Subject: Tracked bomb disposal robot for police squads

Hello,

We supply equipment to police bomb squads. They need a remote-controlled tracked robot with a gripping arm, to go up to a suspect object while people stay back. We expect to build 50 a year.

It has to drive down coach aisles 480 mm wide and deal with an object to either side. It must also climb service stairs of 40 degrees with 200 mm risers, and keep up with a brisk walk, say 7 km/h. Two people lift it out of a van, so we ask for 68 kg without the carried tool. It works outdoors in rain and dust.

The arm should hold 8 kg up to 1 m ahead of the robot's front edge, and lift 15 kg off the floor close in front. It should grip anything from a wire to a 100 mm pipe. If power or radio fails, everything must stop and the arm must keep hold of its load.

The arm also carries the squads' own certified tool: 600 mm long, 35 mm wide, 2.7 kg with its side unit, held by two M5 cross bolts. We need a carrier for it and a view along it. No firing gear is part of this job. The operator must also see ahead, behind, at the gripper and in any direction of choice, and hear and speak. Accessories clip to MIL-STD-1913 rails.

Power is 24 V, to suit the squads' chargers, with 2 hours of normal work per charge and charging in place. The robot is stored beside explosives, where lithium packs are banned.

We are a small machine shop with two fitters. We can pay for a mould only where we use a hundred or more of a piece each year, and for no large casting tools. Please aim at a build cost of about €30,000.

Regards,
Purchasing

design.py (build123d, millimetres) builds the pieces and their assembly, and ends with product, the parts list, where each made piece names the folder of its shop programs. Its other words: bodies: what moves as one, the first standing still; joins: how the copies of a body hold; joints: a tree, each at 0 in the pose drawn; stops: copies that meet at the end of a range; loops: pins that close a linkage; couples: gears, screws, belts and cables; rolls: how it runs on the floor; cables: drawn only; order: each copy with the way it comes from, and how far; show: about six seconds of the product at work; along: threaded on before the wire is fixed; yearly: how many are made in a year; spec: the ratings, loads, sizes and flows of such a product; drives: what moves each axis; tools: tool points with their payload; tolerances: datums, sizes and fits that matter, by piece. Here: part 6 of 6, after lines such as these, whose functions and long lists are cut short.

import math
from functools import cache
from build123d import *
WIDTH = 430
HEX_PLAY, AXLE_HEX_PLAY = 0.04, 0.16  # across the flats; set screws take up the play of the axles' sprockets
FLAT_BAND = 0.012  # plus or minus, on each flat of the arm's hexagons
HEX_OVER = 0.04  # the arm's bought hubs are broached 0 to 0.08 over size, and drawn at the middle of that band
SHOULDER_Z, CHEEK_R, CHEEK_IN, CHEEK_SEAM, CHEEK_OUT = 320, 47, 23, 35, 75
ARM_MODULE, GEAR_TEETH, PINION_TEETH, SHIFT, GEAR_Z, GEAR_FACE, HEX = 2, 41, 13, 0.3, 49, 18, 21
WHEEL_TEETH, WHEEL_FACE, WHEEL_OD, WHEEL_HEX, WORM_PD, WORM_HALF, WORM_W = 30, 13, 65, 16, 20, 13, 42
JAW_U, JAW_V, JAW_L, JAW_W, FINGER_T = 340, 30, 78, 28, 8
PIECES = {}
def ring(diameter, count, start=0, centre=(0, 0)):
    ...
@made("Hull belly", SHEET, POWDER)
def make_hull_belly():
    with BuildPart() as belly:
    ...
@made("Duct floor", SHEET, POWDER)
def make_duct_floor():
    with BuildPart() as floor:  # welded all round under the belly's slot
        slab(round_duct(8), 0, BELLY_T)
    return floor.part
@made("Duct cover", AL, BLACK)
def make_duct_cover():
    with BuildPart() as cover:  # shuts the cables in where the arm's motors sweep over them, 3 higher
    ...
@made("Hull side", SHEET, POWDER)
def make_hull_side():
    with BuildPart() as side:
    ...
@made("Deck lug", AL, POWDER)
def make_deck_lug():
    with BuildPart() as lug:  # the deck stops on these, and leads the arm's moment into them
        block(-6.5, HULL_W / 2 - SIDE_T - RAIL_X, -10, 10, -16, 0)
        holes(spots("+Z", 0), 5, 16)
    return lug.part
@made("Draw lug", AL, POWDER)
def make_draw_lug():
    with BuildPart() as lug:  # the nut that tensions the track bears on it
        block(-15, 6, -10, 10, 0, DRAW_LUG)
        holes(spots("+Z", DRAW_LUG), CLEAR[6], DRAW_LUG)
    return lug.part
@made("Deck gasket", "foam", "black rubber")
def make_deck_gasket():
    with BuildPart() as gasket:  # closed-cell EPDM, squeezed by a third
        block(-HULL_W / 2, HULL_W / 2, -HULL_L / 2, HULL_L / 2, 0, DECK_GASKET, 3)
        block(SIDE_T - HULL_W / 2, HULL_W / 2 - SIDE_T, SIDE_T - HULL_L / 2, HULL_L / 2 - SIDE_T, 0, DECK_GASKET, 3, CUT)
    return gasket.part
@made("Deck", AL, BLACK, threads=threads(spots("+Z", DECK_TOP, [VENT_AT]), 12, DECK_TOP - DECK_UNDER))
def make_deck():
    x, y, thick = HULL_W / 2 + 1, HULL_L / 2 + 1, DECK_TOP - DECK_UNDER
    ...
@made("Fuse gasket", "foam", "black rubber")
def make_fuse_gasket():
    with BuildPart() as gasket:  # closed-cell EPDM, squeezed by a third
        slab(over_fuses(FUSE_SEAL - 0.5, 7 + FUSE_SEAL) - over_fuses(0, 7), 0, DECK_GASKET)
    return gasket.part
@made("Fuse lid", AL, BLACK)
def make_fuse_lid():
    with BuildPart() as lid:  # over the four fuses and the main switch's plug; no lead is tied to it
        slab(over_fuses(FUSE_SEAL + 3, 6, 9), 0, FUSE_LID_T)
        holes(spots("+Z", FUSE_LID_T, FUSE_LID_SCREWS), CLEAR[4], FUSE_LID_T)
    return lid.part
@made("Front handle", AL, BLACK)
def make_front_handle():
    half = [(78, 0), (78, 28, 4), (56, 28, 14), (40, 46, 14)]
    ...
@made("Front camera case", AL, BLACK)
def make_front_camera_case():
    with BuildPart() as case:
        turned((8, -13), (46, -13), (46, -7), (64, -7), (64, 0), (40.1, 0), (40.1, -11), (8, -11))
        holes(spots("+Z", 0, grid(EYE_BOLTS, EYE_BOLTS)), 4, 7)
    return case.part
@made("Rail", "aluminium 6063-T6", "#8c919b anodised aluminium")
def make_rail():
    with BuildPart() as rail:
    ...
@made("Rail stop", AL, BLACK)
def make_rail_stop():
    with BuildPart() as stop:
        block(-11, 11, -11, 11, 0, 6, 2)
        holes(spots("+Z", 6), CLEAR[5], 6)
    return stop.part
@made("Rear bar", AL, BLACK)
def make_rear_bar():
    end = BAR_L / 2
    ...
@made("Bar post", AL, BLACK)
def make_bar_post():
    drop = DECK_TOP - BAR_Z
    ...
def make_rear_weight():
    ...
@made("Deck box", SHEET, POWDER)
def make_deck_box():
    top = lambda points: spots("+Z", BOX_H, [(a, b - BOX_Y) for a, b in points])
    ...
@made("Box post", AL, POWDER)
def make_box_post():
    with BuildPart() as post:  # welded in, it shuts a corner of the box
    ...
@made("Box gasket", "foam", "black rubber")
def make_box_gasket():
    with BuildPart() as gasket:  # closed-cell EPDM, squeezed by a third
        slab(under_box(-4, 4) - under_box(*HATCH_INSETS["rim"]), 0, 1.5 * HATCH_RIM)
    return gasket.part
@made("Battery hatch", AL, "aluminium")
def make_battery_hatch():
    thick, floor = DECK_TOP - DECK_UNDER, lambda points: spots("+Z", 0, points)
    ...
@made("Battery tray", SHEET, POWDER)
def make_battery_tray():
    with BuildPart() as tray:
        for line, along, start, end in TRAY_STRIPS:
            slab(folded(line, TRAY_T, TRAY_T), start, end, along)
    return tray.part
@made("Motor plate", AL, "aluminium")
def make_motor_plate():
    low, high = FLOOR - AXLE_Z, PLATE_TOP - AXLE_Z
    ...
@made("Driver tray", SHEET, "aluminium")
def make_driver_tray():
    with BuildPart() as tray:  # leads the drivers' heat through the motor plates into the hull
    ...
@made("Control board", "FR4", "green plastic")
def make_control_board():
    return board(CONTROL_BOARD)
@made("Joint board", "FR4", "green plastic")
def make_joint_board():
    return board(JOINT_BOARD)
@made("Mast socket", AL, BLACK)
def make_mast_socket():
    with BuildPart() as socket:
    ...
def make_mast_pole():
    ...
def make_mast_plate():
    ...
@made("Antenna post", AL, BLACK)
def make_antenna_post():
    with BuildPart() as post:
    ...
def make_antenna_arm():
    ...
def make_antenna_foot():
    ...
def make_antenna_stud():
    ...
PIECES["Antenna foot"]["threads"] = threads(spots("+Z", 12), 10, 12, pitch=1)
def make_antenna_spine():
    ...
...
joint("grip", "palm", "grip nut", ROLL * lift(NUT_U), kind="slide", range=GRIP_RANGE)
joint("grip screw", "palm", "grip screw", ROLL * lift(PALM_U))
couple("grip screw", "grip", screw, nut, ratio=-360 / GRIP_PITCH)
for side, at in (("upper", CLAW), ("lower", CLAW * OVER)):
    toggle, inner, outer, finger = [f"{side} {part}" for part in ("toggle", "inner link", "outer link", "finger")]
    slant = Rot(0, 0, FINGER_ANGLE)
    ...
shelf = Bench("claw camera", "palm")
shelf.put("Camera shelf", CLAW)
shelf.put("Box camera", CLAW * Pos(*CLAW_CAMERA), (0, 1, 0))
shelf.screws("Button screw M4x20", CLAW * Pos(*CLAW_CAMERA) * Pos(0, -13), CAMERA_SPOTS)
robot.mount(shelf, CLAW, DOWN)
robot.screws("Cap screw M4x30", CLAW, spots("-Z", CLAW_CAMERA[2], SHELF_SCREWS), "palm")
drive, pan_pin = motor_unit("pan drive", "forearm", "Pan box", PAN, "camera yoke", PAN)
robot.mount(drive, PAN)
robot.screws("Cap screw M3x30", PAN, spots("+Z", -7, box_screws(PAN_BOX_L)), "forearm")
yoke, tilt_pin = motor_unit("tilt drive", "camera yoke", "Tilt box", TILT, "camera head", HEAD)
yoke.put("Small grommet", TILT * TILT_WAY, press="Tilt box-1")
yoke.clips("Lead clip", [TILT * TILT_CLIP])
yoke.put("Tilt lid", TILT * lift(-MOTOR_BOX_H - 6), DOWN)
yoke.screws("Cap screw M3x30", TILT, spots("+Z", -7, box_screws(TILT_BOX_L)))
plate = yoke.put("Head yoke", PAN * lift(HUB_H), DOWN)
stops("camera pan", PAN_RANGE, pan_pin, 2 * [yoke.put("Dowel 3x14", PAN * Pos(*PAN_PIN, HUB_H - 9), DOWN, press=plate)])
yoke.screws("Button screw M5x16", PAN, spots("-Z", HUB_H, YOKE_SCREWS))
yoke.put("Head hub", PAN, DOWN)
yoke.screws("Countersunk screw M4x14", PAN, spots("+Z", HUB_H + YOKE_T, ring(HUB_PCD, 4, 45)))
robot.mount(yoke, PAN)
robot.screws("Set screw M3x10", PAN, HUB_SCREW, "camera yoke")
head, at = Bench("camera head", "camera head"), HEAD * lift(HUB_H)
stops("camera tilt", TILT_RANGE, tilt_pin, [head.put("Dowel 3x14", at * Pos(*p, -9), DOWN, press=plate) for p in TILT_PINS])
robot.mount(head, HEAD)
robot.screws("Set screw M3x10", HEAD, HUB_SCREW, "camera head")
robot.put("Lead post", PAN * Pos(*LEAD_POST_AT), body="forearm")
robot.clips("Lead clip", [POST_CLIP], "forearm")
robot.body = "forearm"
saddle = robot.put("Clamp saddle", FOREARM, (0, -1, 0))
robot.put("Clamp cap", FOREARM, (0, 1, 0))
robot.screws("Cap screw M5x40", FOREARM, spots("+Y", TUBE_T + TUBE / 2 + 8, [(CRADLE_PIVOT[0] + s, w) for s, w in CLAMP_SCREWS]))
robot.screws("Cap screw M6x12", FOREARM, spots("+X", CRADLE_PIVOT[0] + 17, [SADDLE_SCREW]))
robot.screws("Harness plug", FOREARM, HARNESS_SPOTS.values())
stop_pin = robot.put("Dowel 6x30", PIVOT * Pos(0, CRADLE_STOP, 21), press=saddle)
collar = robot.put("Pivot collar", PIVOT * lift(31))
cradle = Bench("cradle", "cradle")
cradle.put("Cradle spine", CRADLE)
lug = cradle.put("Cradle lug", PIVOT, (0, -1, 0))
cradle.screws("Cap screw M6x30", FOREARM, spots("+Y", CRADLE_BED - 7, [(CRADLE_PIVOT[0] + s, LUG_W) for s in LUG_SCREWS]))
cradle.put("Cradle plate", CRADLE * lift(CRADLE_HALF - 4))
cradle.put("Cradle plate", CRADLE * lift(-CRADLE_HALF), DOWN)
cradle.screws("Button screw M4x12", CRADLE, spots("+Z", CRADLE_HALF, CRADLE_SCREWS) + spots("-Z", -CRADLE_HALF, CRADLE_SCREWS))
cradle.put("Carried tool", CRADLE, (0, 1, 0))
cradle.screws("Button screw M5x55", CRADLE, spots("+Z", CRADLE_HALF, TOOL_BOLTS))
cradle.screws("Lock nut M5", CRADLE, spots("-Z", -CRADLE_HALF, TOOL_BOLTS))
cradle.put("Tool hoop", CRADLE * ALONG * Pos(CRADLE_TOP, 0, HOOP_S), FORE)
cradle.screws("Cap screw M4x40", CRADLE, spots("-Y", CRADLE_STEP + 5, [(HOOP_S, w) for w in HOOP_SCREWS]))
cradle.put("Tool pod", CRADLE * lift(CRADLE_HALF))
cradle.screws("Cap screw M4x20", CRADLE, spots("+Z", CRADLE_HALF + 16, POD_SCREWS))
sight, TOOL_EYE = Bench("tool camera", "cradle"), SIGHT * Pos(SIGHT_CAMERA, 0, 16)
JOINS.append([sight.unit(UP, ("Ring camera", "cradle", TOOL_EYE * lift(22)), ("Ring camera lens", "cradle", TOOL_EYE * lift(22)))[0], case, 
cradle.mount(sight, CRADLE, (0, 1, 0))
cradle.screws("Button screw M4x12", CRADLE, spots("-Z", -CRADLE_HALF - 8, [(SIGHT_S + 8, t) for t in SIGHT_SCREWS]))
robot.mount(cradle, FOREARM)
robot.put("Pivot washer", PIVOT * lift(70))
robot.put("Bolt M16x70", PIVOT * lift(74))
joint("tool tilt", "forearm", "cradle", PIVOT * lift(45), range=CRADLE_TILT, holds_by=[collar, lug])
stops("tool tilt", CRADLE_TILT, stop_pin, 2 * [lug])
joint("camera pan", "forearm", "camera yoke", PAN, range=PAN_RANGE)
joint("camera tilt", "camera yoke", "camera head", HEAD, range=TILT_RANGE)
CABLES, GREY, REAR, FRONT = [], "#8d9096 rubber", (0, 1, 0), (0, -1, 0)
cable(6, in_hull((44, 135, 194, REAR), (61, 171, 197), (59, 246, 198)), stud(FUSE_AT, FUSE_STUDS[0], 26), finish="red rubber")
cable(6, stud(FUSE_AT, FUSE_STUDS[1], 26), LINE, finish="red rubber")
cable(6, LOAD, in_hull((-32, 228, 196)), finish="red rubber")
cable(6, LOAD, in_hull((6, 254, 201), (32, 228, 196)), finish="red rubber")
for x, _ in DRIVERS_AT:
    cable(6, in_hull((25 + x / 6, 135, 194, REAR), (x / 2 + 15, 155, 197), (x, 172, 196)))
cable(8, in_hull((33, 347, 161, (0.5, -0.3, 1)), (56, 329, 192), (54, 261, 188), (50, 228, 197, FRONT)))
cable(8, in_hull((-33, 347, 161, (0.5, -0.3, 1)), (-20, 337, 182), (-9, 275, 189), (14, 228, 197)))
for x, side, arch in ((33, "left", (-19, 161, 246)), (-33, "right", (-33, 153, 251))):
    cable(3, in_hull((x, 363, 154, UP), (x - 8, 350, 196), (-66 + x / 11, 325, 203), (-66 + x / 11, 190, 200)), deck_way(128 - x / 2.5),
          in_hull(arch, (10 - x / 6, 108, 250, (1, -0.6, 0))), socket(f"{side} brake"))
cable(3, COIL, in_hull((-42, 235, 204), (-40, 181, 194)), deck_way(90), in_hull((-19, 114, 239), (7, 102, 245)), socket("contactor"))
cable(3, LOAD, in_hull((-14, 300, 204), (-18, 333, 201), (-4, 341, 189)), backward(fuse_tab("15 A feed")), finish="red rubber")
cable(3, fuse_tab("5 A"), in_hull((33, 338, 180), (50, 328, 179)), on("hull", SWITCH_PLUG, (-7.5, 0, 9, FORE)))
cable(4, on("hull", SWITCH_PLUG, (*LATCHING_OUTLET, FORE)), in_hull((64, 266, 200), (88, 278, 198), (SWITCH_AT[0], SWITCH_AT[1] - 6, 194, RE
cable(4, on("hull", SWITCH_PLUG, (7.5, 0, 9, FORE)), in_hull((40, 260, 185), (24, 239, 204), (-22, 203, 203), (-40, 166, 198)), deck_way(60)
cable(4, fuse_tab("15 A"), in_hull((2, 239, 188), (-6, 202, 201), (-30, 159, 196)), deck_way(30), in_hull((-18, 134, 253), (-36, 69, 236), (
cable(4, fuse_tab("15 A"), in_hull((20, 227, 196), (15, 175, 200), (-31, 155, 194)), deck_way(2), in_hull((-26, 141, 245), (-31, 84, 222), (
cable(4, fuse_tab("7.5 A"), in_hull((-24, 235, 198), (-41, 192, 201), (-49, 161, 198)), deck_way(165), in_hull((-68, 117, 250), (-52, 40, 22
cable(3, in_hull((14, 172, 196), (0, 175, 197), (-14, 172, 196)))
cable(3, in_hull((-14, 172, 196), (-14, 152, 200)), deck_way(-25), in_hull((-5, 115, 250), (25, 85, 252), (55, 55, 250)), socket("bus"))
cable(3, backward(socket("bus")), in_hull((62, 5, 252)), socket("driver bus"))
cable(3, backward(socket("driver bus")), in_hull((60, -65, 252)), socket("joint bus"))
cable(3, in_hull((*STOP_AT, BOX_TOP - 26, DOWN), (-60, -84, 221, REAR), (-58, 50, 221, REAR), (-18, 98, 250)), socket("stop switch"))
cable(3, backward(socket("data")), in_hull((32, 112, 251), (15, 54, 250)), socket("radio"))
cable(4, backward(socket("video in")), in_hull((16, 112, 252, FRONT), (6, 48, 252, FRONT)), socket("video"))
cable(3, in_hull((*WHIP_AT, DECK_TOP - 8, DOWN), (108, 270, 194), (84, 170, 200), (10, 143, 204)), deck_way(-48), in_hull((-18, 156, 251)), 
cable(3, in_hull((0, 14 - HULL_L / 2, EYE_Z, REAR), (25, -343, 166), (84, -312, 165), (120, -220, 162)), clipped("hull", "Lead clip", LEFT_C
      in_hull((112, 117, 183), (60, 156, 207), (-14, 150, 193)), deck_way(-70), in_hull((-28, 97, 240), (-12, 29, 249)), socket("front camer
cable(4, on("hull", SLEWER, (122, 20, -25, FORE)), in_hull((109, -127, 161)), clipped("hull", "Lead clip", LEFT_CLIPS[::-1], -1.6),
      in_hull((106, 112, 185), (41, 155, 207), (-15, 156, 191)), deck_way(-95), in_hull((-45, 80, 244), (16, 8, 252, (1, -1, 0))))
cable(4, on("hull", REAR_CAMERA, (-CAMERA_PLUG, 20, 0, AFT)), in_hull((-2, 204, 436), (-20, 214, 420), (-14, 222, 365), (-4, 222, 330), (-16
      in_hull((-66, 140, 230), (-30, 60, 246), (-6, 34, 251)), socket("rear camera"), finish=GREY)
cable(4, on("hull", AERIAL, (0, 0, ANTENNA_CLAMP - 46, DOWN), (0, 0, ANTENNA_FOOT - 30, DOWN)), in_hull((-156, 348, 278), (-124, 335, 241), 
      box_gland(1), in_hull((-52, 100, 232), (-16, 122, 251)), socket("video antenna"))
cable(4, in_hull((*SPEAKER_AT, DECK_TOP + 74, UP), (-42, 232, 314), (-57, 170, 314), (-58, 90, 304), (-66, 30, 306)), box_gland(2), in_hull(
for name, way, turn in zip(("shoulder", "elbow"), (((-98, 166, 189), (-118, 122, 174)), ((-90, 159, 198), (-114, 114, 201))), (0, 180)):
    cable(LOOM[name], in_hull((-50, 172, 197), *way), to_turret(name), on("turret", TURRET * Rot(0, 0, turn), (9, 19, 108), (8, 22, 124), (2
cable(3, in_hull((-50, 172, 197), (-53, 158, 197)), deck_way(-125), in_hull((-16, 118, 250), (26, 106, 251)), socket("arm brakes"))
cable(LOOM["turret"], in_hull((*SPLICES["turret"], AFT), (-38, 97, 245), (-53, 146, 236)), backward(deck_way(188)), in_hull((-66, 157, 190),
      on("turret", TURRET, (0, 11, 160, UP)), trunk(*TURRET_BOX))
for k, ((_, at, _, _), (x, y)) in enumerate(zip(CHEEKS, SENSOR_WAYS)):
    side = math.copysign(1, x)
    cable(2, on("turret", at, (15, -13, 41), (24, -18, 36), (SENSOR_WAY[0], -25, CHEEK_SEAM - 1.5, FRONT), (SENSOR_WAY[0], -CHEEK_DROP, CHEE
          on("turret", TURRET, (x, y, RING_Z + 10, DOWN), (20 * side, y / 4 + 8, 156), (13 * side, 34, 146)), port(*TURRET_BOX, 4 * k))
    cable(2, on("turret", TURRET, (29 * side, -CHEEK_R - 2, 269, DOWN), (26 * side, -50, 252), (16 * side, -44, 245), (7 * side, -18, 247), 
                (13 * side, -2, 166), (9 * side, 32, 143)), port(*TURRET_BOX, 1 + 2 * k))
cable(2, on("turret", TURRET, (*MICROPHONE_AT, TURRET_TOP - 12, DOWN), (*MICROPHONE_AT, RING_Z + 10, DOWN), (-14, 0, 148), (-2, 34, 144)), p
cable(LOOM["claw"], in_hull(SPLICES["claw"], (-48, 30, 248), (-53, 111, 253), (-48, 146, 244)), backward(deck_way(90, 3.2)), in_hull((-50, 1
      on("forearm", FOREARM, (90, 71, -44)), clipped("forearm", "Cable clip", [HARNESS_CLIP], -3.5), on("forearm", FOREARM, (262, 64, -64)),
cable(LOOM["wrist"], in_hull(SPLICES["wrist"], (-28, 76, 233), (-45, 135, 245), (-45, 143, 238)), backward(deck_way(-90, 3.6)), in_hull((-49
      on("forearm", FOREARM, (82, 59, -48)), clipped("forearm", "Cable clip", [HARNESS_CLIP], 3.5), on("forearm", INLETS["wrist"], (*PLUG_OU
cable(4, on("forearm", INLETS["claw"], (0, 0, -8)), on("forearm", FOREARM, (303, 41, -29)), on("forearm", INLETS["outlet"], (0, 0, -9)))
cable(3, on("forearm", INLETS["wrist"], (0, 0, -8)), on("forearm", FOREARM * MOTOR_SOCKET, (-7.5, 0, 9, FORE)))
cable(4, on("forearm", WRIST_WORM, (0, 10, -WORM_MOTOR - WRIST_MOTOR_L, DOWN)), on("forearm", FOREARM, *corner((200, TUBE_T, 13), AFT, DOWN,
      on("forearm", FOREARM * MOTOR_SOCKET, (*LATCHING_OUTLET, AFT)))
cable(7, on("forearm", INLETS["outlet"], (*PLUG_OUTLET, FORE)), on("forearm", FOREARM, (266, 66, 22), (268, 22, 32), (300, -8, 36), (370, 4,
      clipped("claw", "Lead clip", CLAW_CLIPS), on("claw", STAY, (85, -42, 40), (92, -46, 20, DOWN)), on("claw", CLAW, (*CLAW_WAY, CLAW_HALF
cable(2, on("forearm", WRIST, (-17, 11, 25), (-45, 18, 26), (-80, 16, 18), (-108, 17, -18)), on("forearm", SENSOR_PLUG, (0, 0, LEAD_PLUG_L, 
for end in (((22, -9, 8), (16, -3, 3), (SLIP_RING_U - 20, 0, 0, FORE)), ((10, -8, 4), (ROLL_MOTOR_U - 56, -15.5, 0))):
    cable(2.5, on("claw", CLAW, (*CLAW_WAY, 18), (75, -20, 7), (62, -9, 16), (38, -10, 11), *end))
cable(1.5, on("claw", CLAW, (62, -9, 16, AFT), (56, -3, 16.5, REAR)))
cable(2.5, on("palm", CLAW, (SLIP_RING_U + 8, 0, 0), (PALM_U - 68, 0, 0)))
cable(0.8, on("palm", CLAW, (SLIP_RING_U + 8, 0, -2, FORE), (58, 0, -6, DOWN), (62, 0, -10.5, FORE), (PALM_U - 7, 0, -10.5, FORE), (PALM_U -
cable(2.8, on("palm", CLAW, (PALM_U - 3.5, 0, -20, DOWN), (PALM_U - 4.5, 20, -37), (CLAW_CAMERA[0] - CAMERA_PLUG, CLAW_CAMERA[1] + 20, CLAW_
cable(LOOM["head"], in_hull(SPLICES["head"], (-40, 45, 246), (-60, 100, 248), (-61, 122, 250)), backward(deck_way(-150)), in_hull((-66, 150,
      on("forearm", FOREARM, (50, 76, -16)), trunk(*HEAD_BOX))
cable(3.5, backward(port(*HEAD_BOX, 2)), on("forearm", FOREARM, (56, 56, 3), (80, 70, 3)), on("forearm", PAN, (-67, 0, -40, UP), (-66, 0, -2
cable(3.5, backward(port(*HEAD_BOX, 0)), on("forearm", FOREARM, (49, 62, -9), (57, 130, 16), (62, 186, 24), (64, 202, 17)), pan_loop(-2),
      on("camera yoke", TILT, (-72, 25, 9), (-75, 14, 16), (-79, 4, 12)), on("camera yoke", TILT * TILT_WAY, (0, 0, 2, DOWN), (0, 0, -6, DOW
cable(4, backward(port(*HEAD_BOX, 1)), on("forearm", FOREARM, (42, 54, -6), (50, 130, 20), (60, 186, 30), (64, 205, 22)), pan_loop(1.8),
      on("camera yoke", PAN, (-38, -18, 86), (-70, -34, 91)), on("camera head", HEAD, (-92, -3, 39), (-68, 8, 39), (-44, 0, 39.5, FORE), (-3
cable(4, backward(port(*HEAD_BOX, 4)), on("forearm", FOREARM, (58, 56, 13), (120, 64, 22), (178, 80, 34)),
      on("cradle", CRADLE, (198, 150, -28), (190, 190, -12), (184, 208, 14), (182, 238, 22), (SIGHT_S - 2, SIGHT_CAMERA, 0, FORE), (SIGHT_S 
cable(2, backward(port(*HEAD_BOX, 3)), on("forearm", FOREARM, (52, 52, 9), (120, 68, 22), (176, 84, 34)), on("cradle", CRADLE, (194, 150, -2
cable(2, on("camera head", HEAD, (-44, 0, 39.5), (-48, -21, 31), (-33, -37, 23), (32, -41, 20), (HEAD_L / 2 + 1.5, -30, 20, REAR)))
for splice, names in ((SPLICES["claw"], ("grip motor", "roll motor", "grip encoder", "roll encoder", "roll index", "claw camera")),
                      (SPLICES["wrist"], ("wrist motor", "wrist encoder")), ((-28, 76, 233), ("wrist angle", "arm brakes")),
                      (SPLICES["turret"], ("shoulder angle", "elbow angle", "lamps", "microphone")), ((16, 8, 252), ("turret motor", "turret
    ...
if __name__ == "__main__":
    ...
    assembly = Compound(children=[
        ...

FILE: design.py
        *[place * make_stop_switch() for place in PLACES["Stop switch"]],  # Stop switch
        *[place * standard("Cap screw M4x50") for place in PLACES["Cap screw M4x50"]],  # Cap screw M4x50
        *[place * make_mast_pole() for place in PLACES["Mast pole"]],  # Mast pole
        *[place * make_mast_plate() for place in PLACES["Mast plate"]],  # Mast plate
        *[place * make_box_camera() for place in PLACES["Box camera"]],  # Box camera
        *[place * make_short_knob() for place in PLACES["Short knob"]],  # Short knob
        *[place * make_mast_knob() for place in PLACES["Mast knob"]],  # Mast knob
        *[place * make_whip_antenna() for place in PLACES["Whip antenna"]],  # Whip antenna
        *[place * make_antenna_arm() for place in PLACES["Antenna arm"]],  # Antenna arm
        *[place * make_wing_knob() for place in PLACES["Wing knob"]],  # Wing knob
        *[place * standard("Button screw M5x30") for place in PLACES["Button screw M5x30"]],  # Button screw M5x30
        *[place * make_antenna_stud() for place in PLACES["Antenna stud"]],  # Antenna stud
        *[place * standard("Thin nut M10x1") for place in PLACES["Thin nut M10x1"]],  # Thin nut M10x1
        *[place * make_antenna_foot() for place in PLACES["Antenna foot"]],  # Antenna foot
        *[place * make_antenna_spine() for place in PLACES["Antenna spine"]],  # Antenna spine
        *[place * make_antenna_clamp() for place in PLACES["Antenna clamp"]],  # Antenna clamp
        *[place * make_antenna() for place in PLACES["Antenna"]],  # Antenna
        *[place * make_antenna_plug() for place in PLACES["Antenna plug"]],  # Antenna plug
        *[place * standard("Cap screw M4x16") for place in PLACES["Cap screw M4x16"]],  # Cap screw M4x16
        *[place * make_rear_weight() for place in PLACES["Rear weight"]],  # Rear weight
        *[place * make_weight_knob() for place in PLACES["Weight knob"]],  # Weight knob
        *[place * make_wrist_case() for place in PLACES["Wrist case"]],  # Wrist case
        *[place * make_wrist_cap() for place in PLACES["Wrist cap"]],  # Wrist cap
        *[place * make_wrist_bush() for place in PLACES["Wrist bush"]],  # Wrist bush
        *[place * standard("Dowel 5x36") for place in PLACES["Dowel 5x36"]],  # Dowel 5x36
        *[place * make_wrist_motor_plate() for place in PLACES["Wrist motor plate"]],  # Wrist motor plate
        *[place * make_wrist_motor() for place in PLACES["Wrist motor"]],  # Wrist motor
        *[place * make_wrist_motor_shaft() for place in PLACES["Wrist motor shaft"]],  # Wrist motor shaft

        *[place * standard("Countersunk screw M3x10") for place in PLACES["Countersunk screw M3x10"]],  # Countersunk screw M3x10
        *[place * standard("Cap screw M3x10") for place in PLACES["Cap screw M3x10"]],  # Cap screw M3x10
        *[place * make_wrist_lid() for place in PLACES["Wrist lid"]],  # Wrist lid
        *[place * standard("Outer ring 6804") for place in PLACES["Outer ring 6804"]],  # Outer ring 6804
        *[place * standard("Inner ring 6804") for place in PLACES["Inner ring 6804"]],  # Inner ring 6804
        *[place * make_wrist_shaft() for place in PLACES["Wrist shaft"]],  # Wrist shaft
        *[place * make_wrist_shim() for place in PLACES["Wrist shim"]],  # Wrist shim
        *[place * make_wrist_spacer() for place in PLACES["Wrist spacer"]],  # Wrist spacer
        *[place * standard("Outer ring 6902") for place in PLACES["Outer ring 6902"]],  # Outer ring 6902
        *[place * standard("Inner ring 6902") for place in PLACES["Inner ring 6902"]],  # Inner ring 6902
        *[place * make_wrist_band() for place in PLACES["Wrist band"]],  # Wrist band
        *[place * make_forearm_tube() for place in PLACES["Forearm tube"]],  # Forearm tube
        *[place * make_tube_plug() for place in PLACES["Tube plug"]],  # Tube plug
        *[place * standard("Button screw M5x10") for place in PLACES["Button screw M5x10"]],  # Button screw M5x10
        *[place * make_socket_box() for place in PLACES["Socket box"]],  # Socket box
        *[place * make_harness_socket() for place in PLACES["Harness socket"]],  # Harness socket
        *[place * make_lead_socket() for place in PLACES["Lead socket"]],  # Lead socket
        *[place * standard("Cap screw M3x30") for place in PLACES["Cap screw M3x30"]],  # Cap screw M3x30
        *[place * make_head_post() for place in PLACES["Head post"]],  # Head post
        *[place * make_pan_lid() for place in PLACES["Pan lid"]],  # Pan lid
        *[place * make_small_grommet() for place in PLACES["Small grommet"]],  # Small grommet
        *[place * standard("Countersunk screw M8x70") for place in PLACES["Countersunk screw M8x70"]],  # Countersunk screw M8x70
        *[place * make_left_fork_plate() for place in PLACES["Left fork plate"]],  # Left fork plate
        *[place * standard("Cap screw M6x16") for place in PLACES["Cap screw M6x16"]],  # Cap screw M6x16
        *[place * make_right_fork_plate() for place in PLACES["Right fork plate"]],  # Right fork plate
        *[place * standard("Cap screw M6x30") for place in PLACES["Cap screw M6x30"]],  # Cap screw M6x30
        *[place * make_claw_body() for place in PLACES["Claw body"]],  # Claw body
        *[place * make_claw_grommet() for place in PLACES["Claw grommet"]],  # Claw grommet
        *[place * make_index_switch() for place in PLACES["Index switch"]],  # Index switch
        *[place * make_slip_ring() for place in PLACES["Slip ring"]],  # Slip ring
        *[place * make_slip_ring_rotor() for place in PLACES["Slip ring rotor"]],  # Slip ring rotor
        *[place * standard("Outer ring 6805") for place in PLACES["Outer ring 6805"]],  # Outer ring 6805
        *[place * standard("Inner ring 6805") for place in PLACES["Inner ring 6805"]],  # Inner ring 6805
        *[place * make_bearing_spacer() for place in PLACES["Bearing spacer"]],  # Bearing spacer
        *[place * standard("Countersunk screw M5x12") for place in PLACES["Countersunk screw M5x12"]],  # Countersunk screw M5x12
        *[place * make_roll_bracket() for place in PLACES["Roll bracket"]],  # Roll bracket
        *[place * make_roll_motor() for place in PLACES["Roll motor"]],  # Roll motor
        *[place * make_roll_motor_shaft() for place in PLACES["Roll motor shaft"]],  # Roll motor shaft
        *[place * make_roll_pinion() for place in PLACES["Roll pinion"]],  # Roll pinion
        *[place * make_tip_bush() for place in PLACES["Tip bush"]],  # Tip bush
        *[place * standard("Set screw M3x3") for place in PLACES["Set screw M3x3"]],  # Set screw M3x3
        *[place * make_pinion_pin() for place in PLACES["Pinion pin"]],  # Pinion pin
        *[place * make_claw_nose() for place in PLACES["Claw nose"]],  # Claw nose
        *[place * standard("Countersunk screw M3x8") for place in PLACES["Countersunk screw M3x8"]],  # Countersunk screw M3x8
        *[place * make_roll_gear() for place in PLACES["Roll gear"]],  # Roll gear
        *[place * make_palm() for place in PLACES["Palm"]],  # Palm
        *[place * make_grip_motor() for place in PLACES["Grip motor"]],  # Grip motor
        *[place * make_grip_screw() for place in PLACES["Grip screw"]],  # Grip screw
        *[place * standard("Cap screw M2.5x12") for place in PLACES["Cap screw M2.5x12"]],  # Cap screw M2.5x12
        *[place * make_claw_spindle() for place in PLACES["Claw spindle"]],  # Claw spindle
        *[place * standard("Magnet 4x2") for place in PLACES["Magnet 4x2"]],  # Magnet 4x2
        *[place * standard("Cap screw M4x12") for place in PLACES["Cap screw M4x12"]],  # Cap screw M4x12
        *[place * make_dog_screw() for place in PLACES["Dog screw"]],  # Dog screw
        *[place * make_claw_cover() for place in PLACES["Claw cover"]],  # Claw cover
        *[place * make_wrist_hub() for place in PLACES["Wrist hub"]],  # Wrist hub
        *[place * make_stay_rod() for place in PLACES["Stay rod"]],  # Stay rod
        *[place * make_wrist_stay() for place in PLACES["Wrist stay"]],  # Wrist stay
        *[place * standard("Button screw M6x16") for place in PLACES["Button screw M6x16"]],  # Button screw M6x16
        *[place * standard("Cap screw M6x75") for place in PLACES["Cap screw M6x75"]],  # Cap screw M6x75
        *[place * make_grip_nut() for place in PLACES["Grip nut"]],  # Grip nut
        *[place * make_grip_yoke() for place in PLACES["Grip yoke"]],  # Grip yoke
        *[place * standard("Dome nut M5") for place in PLACES["Dome nut M5"]],  # Dome nut M5
        *[place * make_toggle_link() for place in PLACES["Toggle link"]],  # Toggle link
        *[place * standard("Dowel 5x16") for place in PLACES["Dowel 5x16"]],  # Dowel 5x16
        *[place * make_inner_link() for place in PLACES["Inner link"]],  # Inner link
        *[place * make_finger() for place in PLACES["Finger"]],  # Finger
        *[place * make_link_axle() for place in PLACES["Link axle"]],  # Link axle
        *[place * make_knuckle_sleeve() for place in PLACES["Knuckle sleeve"]],  # Knuckle sleeve
        *[place * make_outer_link() for place in PLACES["Outer link"]],  # Outer link
        *[place * make_jaw() for place in PLACES["Jaw"]],  # Jaw
        *[place * standard("Button screw M4x25") for place in PLACES["Button screw M4x25"]],  # Button screw M4x25
        *[place * make_jaw_pad() for place in PLACES["Jaw pad"]],  # Jaw pad
        *[place * make_camera_shelf() for place in PLACES["Camera shelf"]],  # Camera shelf
        *[place * standard("Button screw M4x20") for place in PLACES["Button screw M4x20"]],  # Button screw M4x20
        *[place * standard("Cap screw M4x30") for place in PLACES["Cap screw M4x30"]],  # Cap screw M4x30
        *[place * make_pan_box() for place in PLACES["Pan box"]],  # Pan box
        *[place * make_head_bush() for place in PLACES["Head bush"]],  # Head bush
        *[place * make_head_motor() for place in PLACES["Head motor"]],  # Head motor
        *[place * make_head_motor_shaft() for place in PLACES["Head motor shaft"]],  # Head motor shaft
        *[place * standard("Cap screw M3x8") for place in PLACES["Cap screw M3x8"]],  # Cap screw M3x8
        *[place * standard("Dowel 3x14") for place in PLACES["Dowel 3x14"]],  # Dowel 3x14
        *[place * make_tilt_box() for place in PLACES["Tilt box"]],  # Tilt box
        *[place * make_tilt_lid() for place in PLACES["Tilt lid"]],  # Tilt lid
        *[place * make_head_yoke() for place in PLACES["Head yoke"]],  # Head yoke
        *[place * make_head_hub() for place in PLACES["Head hub"]],  # Head hub
        *[place * standard("Countersunk screw M4x14") for place in PLACES["Countersunk screw M4x14"]],  # Countersunk screw M4x14
        *[place * standard("Set screw M3x10") for place in PLACES["Set screw M3x10"]],  # Set screw M3x10
        *[place * make_head_plate() for place in PLACES["Head plate"]],  # Head plate
        *[place * standard("Cap screw M4x10") for place in PLACES["Cap screw M4x10"]],  # Cap screw M4x10
        *[place * make_zoom_camera() for place in PLACES["Zoom camera"]],  # Zoom camera
        *[place * make_head_case() for place in PLACES["Head case"]],  # Head case
        *[place * standard("Countersunk screw M3x16") for place in PLACES["Countersunk screw M3x16"]],  # Countersunk screw M3x16
        *[place * make_head_window() for place in PLACES["Head window"]],  # Head window
        *[place * make_head_lamp() for place in PLACES["Head lamp"]],  # Head lamp
        *[place * make_lead_post() for place in PLACES["Lead post"]],  # Lead post
        *[place * make_clamp_saddle() for place in PLACES["Clamp saddle"]],  # Clamp saddle
        *[place * make_clamp_cap() for place in PLACES["Clamp cap"]],  # Clamp cap
        *[place * standard("Cap screw M5x40") for place in PLACES["Cap screw M5x40"]],  # Cap screw M5x40
        *[place * standard("Cap screw M6x12") for place in PLACES["Cap screw M6x12"]],  # Cap screw M6x12
        *[place * make_harness_plug() for place in PLACES["Harness plug"]],  # Harness plug
        *[place * standard("Dowel 6x30") for place in PLACES["Dowel 6x30"]],  # Dowel 6x30
        *[place * make_pivot_collar() for place in PLACES["Pivot collar"]],  # Pivot collar
        *[place * make_cradle_spine() for place in PLACES["Cradle spine"]],  # Cradle spine
        *[place * make_cradle_lug() for place in PLACES["Cradle lug"]],  # Cradle lug
        *[place * make_cradle_plate() for place in PLACES["Cradle plate"]],  # Cradle plate
        *[place * make_carried_tool() for place in PLACES["Carried tool"]],  # Carried tool
        *[place * standard("Button screw M5x55") for place in PLACES["Button screw M5x55"]],  # Button screw M5x55
        *[place * make_tool_hoop() for place in PLACES["Tool hoop"]],  # Tool hoop
        *[place * standard("Cap screw M4x40") for place in PLACES["Cap screw M4x40"]],  # Cap screw M4x40
        *[place * make_tool_pod() for place in PLACES["Tool pod"]],  # Tool pod
        *[place * standard("Cap screw M4x20") for place in PLACES["Cap screw M4x20"]],  # Cap screw M4x20
        *[place * make_camera_bracket() for place in PLACES["Camera bracket"]],  # Camera bracket
        *[place * make_tool_camera_case() for place in PLACES["Tool camera case"]],  # Tool camera case
        *[place * make_pointer() for place in PLACES["Pointer"]],  # Pointer
        *[place * make_thumb_screw() for place in PLACES["Thumb screw"]],  # Thumb screw
        *[place * make_pivot_washer() for place in PLACES["Pivot washer"]],  # Pivot washer
        *[place * standard("Bolt M16x70") for place in PLACES["Bolt M16x70"]],  # Bolt M16x70
    ])

# The arm's driving hexagons are milled and broached to gauge, which keeps their play small: size across the flats, band of each flat, places along the axis
GAUGED = {"Shoulder shaft": (HEX - HEX_PLAY, FLAT_BAND, [GEAR_Z]), "Sprocket shaft": (HEX - HEX_PLAY, FLAT_BAND, [0, GEAR_Z]),
          "Elbow shaft": (HEX - HEX_PLAY, FLAT_BAND, [0]), "Pinion shaft": (WHEEL_HEX - HEX_PLAY, FLAT_BAND, [WORM_W]),
          "Wrist shaft": (WHEEL_HEX - HEX_PLAY, FLAT_BAND, [0]), "Output gear": (HEX, FLAT_BAND, [GEAR_FACE / 2]),
          "Sensor sleeve": (HEX, FLAT_BAND, [(GEAR_Z - CHEEK_SEAM) / 2]),
          "Elbow sprocket": (HEX + HEX_OVER, HEX_OVER, [0]), "Worm wheel": (WHEEL_HEX + HEX_OVER, HEX_OVER, [0])}
TOLERANCES = {name: {"features": [{"at": [*p, z], "place": band} for z in places for p in ring(size, 6, 30)]} for name, (size, band, places) in GAUGED.items()}

product = {
    "name": "Tracked bomb disposal robot",
    "yearly": 50,

    "pieces": PIECES,
    "bodies": BODIES,
    "joins": JOINS,
    "joints": JOINTS,
    "couples": COUPLES,
    "loops": LOOPS,
    "stops": STOPS,
    # The wheels run on the circulating tracks; tracks, lugs and chains are listed with the hull
    "rolls": {"along": [0, -1, 0], "wheels": [[name, "Track-1" if "left" in name else "Track-2"] for name, tyre in tyres.items()]},
    "drives": [
        # 17 N m x 20/15 x 0.97; 187 rpm at the belt's radius is 8.1 km/h; stairs of 40 degrees, or a turn on the spot, take 34 N m for a short time
        {"joint": "left rear wheel", "by": ["Track motor-1", "Track motor shaft-1"], "rated": 22, "peak": 50, "speed": 1125, "brake": True},
        {"joint": "right rear wheel", "by": ["Track motor-2", "Track motor shaft-2"], "rated": 22, "peak": 50, "speed": 1125, "brake": True},
        # 8 N m x 124/18 x 0.95
        {"joint": "turret", "by": ["Turret motor-1", "Turret motor shaft-1"], "rated": 52, "peak": 100, "speed": 20},
        # 5 N m x 30 x 41/13 x 0.44; the motors' spring brakes hold the worms, and the elbow's current is limited for its chain
        {"joint": "shoulder", "by": ["Arm motor-1", "Arm motor shaft-1"], "rated": 205, "peak": 260, "speed": 12, "brake": True},
        {"joint": "elbow", "by": ["Arm motor-2", "Arm motor shaft-2"], "rated": 120, "peak": 150, "speed": 12, "brake": True, "with": "shoulder"},
        # 3.7 N m x 30 x 0.41
        {"joint": "wrist", "by": ["Wrist motor-1", "Wrist motor shaft-1"], "rated": 45, "peak": 54, "speed": 25, "brake": True},
        # 5 N m x 36/17 x 0.95
        {"joint": "claw roll", "by": ["Roll motor-1", "Roll motor shaft-1"], "rated": 10, "peak": 14, "speed": 72},
        # 0.5 N m (1.4 at the current limit) on the self-locking M8 screw; 1800 N at the nut is 220 N at the shut jaws.
        # The toggles gain as the jaws open, so the board lowers the voltage with the opening and keeps each jaw to 250 N.
        {"joint": "grip", "by": ["Grip motor-1", "Grip screw-1"], "rated": 630, "peak": 1800, "speed": 8},
        {"joint": "camera pan", "by": ["Head motor-1", "Head motor shaft-1"], "rated": 1, "peak": 2, "speed": 60},
        {"joint": "camera tilt", "by": ["Head motor-2", "Head motor shaft-2"], "rated": 1, "peak": 2, "speed": 60},
    ],
    # The arm lifts 8 kg at its full reach; how far out a load may go is set by tipping over the front axle or the tyres' edge, 197 from the middle.
    # The controller keeps the reach, from the turret's axis to the jaws, within this chart. With the tool in its cradle, in the arm's worst pose,
    # the centre of mass then stays 30 or more inside those lines:
    #   load, kg                  1.5     3     6     8    15    20
    #   slewed up to 45 degrees  1300  1300  1300  1000   650   500
    #   slewed further           1300   900   700   600   480   400
    # With both rear weights on, and entered by the operator, 8 kg may go to 1300 up to 30 degrees of slew: behind the front axle
    # the weights count for 4 x 669 kg mm, and the 2 kg above the 6 kg column for 2 x 1234 ahead of it.
    # While the jaws grip, the 8 kg column holds unless the operator enters another load. On slopes the tilt sensor shortens the reach,
    # and if the hull starts to lift, it stops every move that goes further out.
    "tools": [{"on": "Palm-1", "at": point(CLAW, JAW_U + JAW_L / 2, 0, 0), "payload_kg": 8}],
    # 24 V, 70 A: battery, main fuse, contactor. The charging socket reaches the battery by a 7.5 A fuse. Behind the contactor:
    #   power driver 2 (2 x 32 A): both track motors, 26 A each, with their encoders, by the two 8 mm cables;
    #   power driver 1: shoulder and elbow motors, 8 A each, with their encoders and brakes, by the two 5 mm cables through the belly's duct;
    #   behind the 15 A fuse, the wrist driver (2 x 7.5 A, cooled by the deck): wrist motor by the 6 mm harness, turret motor by its 4 mm cable;
    #   and the joint board: grip (3.6 A) and roll (1.1 A) by the 7 mm harness, the wrist's loop and the slip ring; pan and tilt (0.6 A) by the 4.5 mm harness.
    # The wrist's 6 mm harness takes 13 of its plug's 19 ways: motor 4 (doubled), brake 2, encoder 2, angle 1, 5 V 2, ground 2.
    # The claw's 7 mm harness takes 17 of 19, at the socket box's inlet and outlet: grip 4 (doubled), roll 2, encoders 4, index 1, 5 V 1, ground 1,
    #   camera supply 2, video and its screen 2. The two inlets are keyed differently.
    # All four fuses and the main switch's plug lie under the fuse lid on the rear deck.
    # 24 V, by the 5 A fuse and the main switch: control board. The stop switch feeds the contactor's coil (0.2 A), the tracks' two spring brakes (0.4 A each)
    #   and the arm's three (0.65 A in all), which the board switches on their low side; pressing it, or losing the radio link, cuts every drive and sets the brakes.
    # 12 V, 2 A, control board: radio (0.8 A, with speaker), LED bars and head lamp (0.4 A).
    # 12 V, 2 A, control board: five cameras (1.2 A). Each camera's socket takes its video too, and the zoom camera's its control line;
    #   the board passes all five and the microphone's sound to the radio's switch by the screened 4 mm lead.
    # 5 V, 0.5 A on each board: controllers, encoders, pointer, microphone, tilt sensor, roll index, and the angle sensors of shoulder, elbow and wrist.
    # Turret, pan and tilt find their zero on their stop pins, the roll on its index and the grip on its shut jaws; the controller keeps the arm clear of hull and antennas.
    # An RS-485 bus joins both boards and all three drivers, and feeds their logic, so they go on counting while the drives are cut. Supply leads are twin-core.
    "tolerances": TOLERANCES,
    "cables": CABLES,
    "order": robot.steps,
    "show": [
        {"move": {"roll": 350, "camera pan": 25}, "seconds": 1.2},
        {"move": {"turret": 30, "shoulder": -95, "elbow": 55, "wrist": -10, "claw roll": 90, "grip": GRIP_RANGE[0], "camera pan": 0, "camera tilt": -10}, "seconds": 2},
        {"move": {"grip": 4}, "seconds": 0.6},
        {"move": {"turret": -40, "shoulder": -40, "elbow": 45, "wrist": 20, "camera pan": -25, "camera tilt": 10}, "seconds": 1.6},
        {"move": {"roll": 0}, "seconds": 1},
    ],
    "spec": {"grams": 68000, "size": [WIDTH, None, 870], "volts": 24, "run_hours": 2},
}
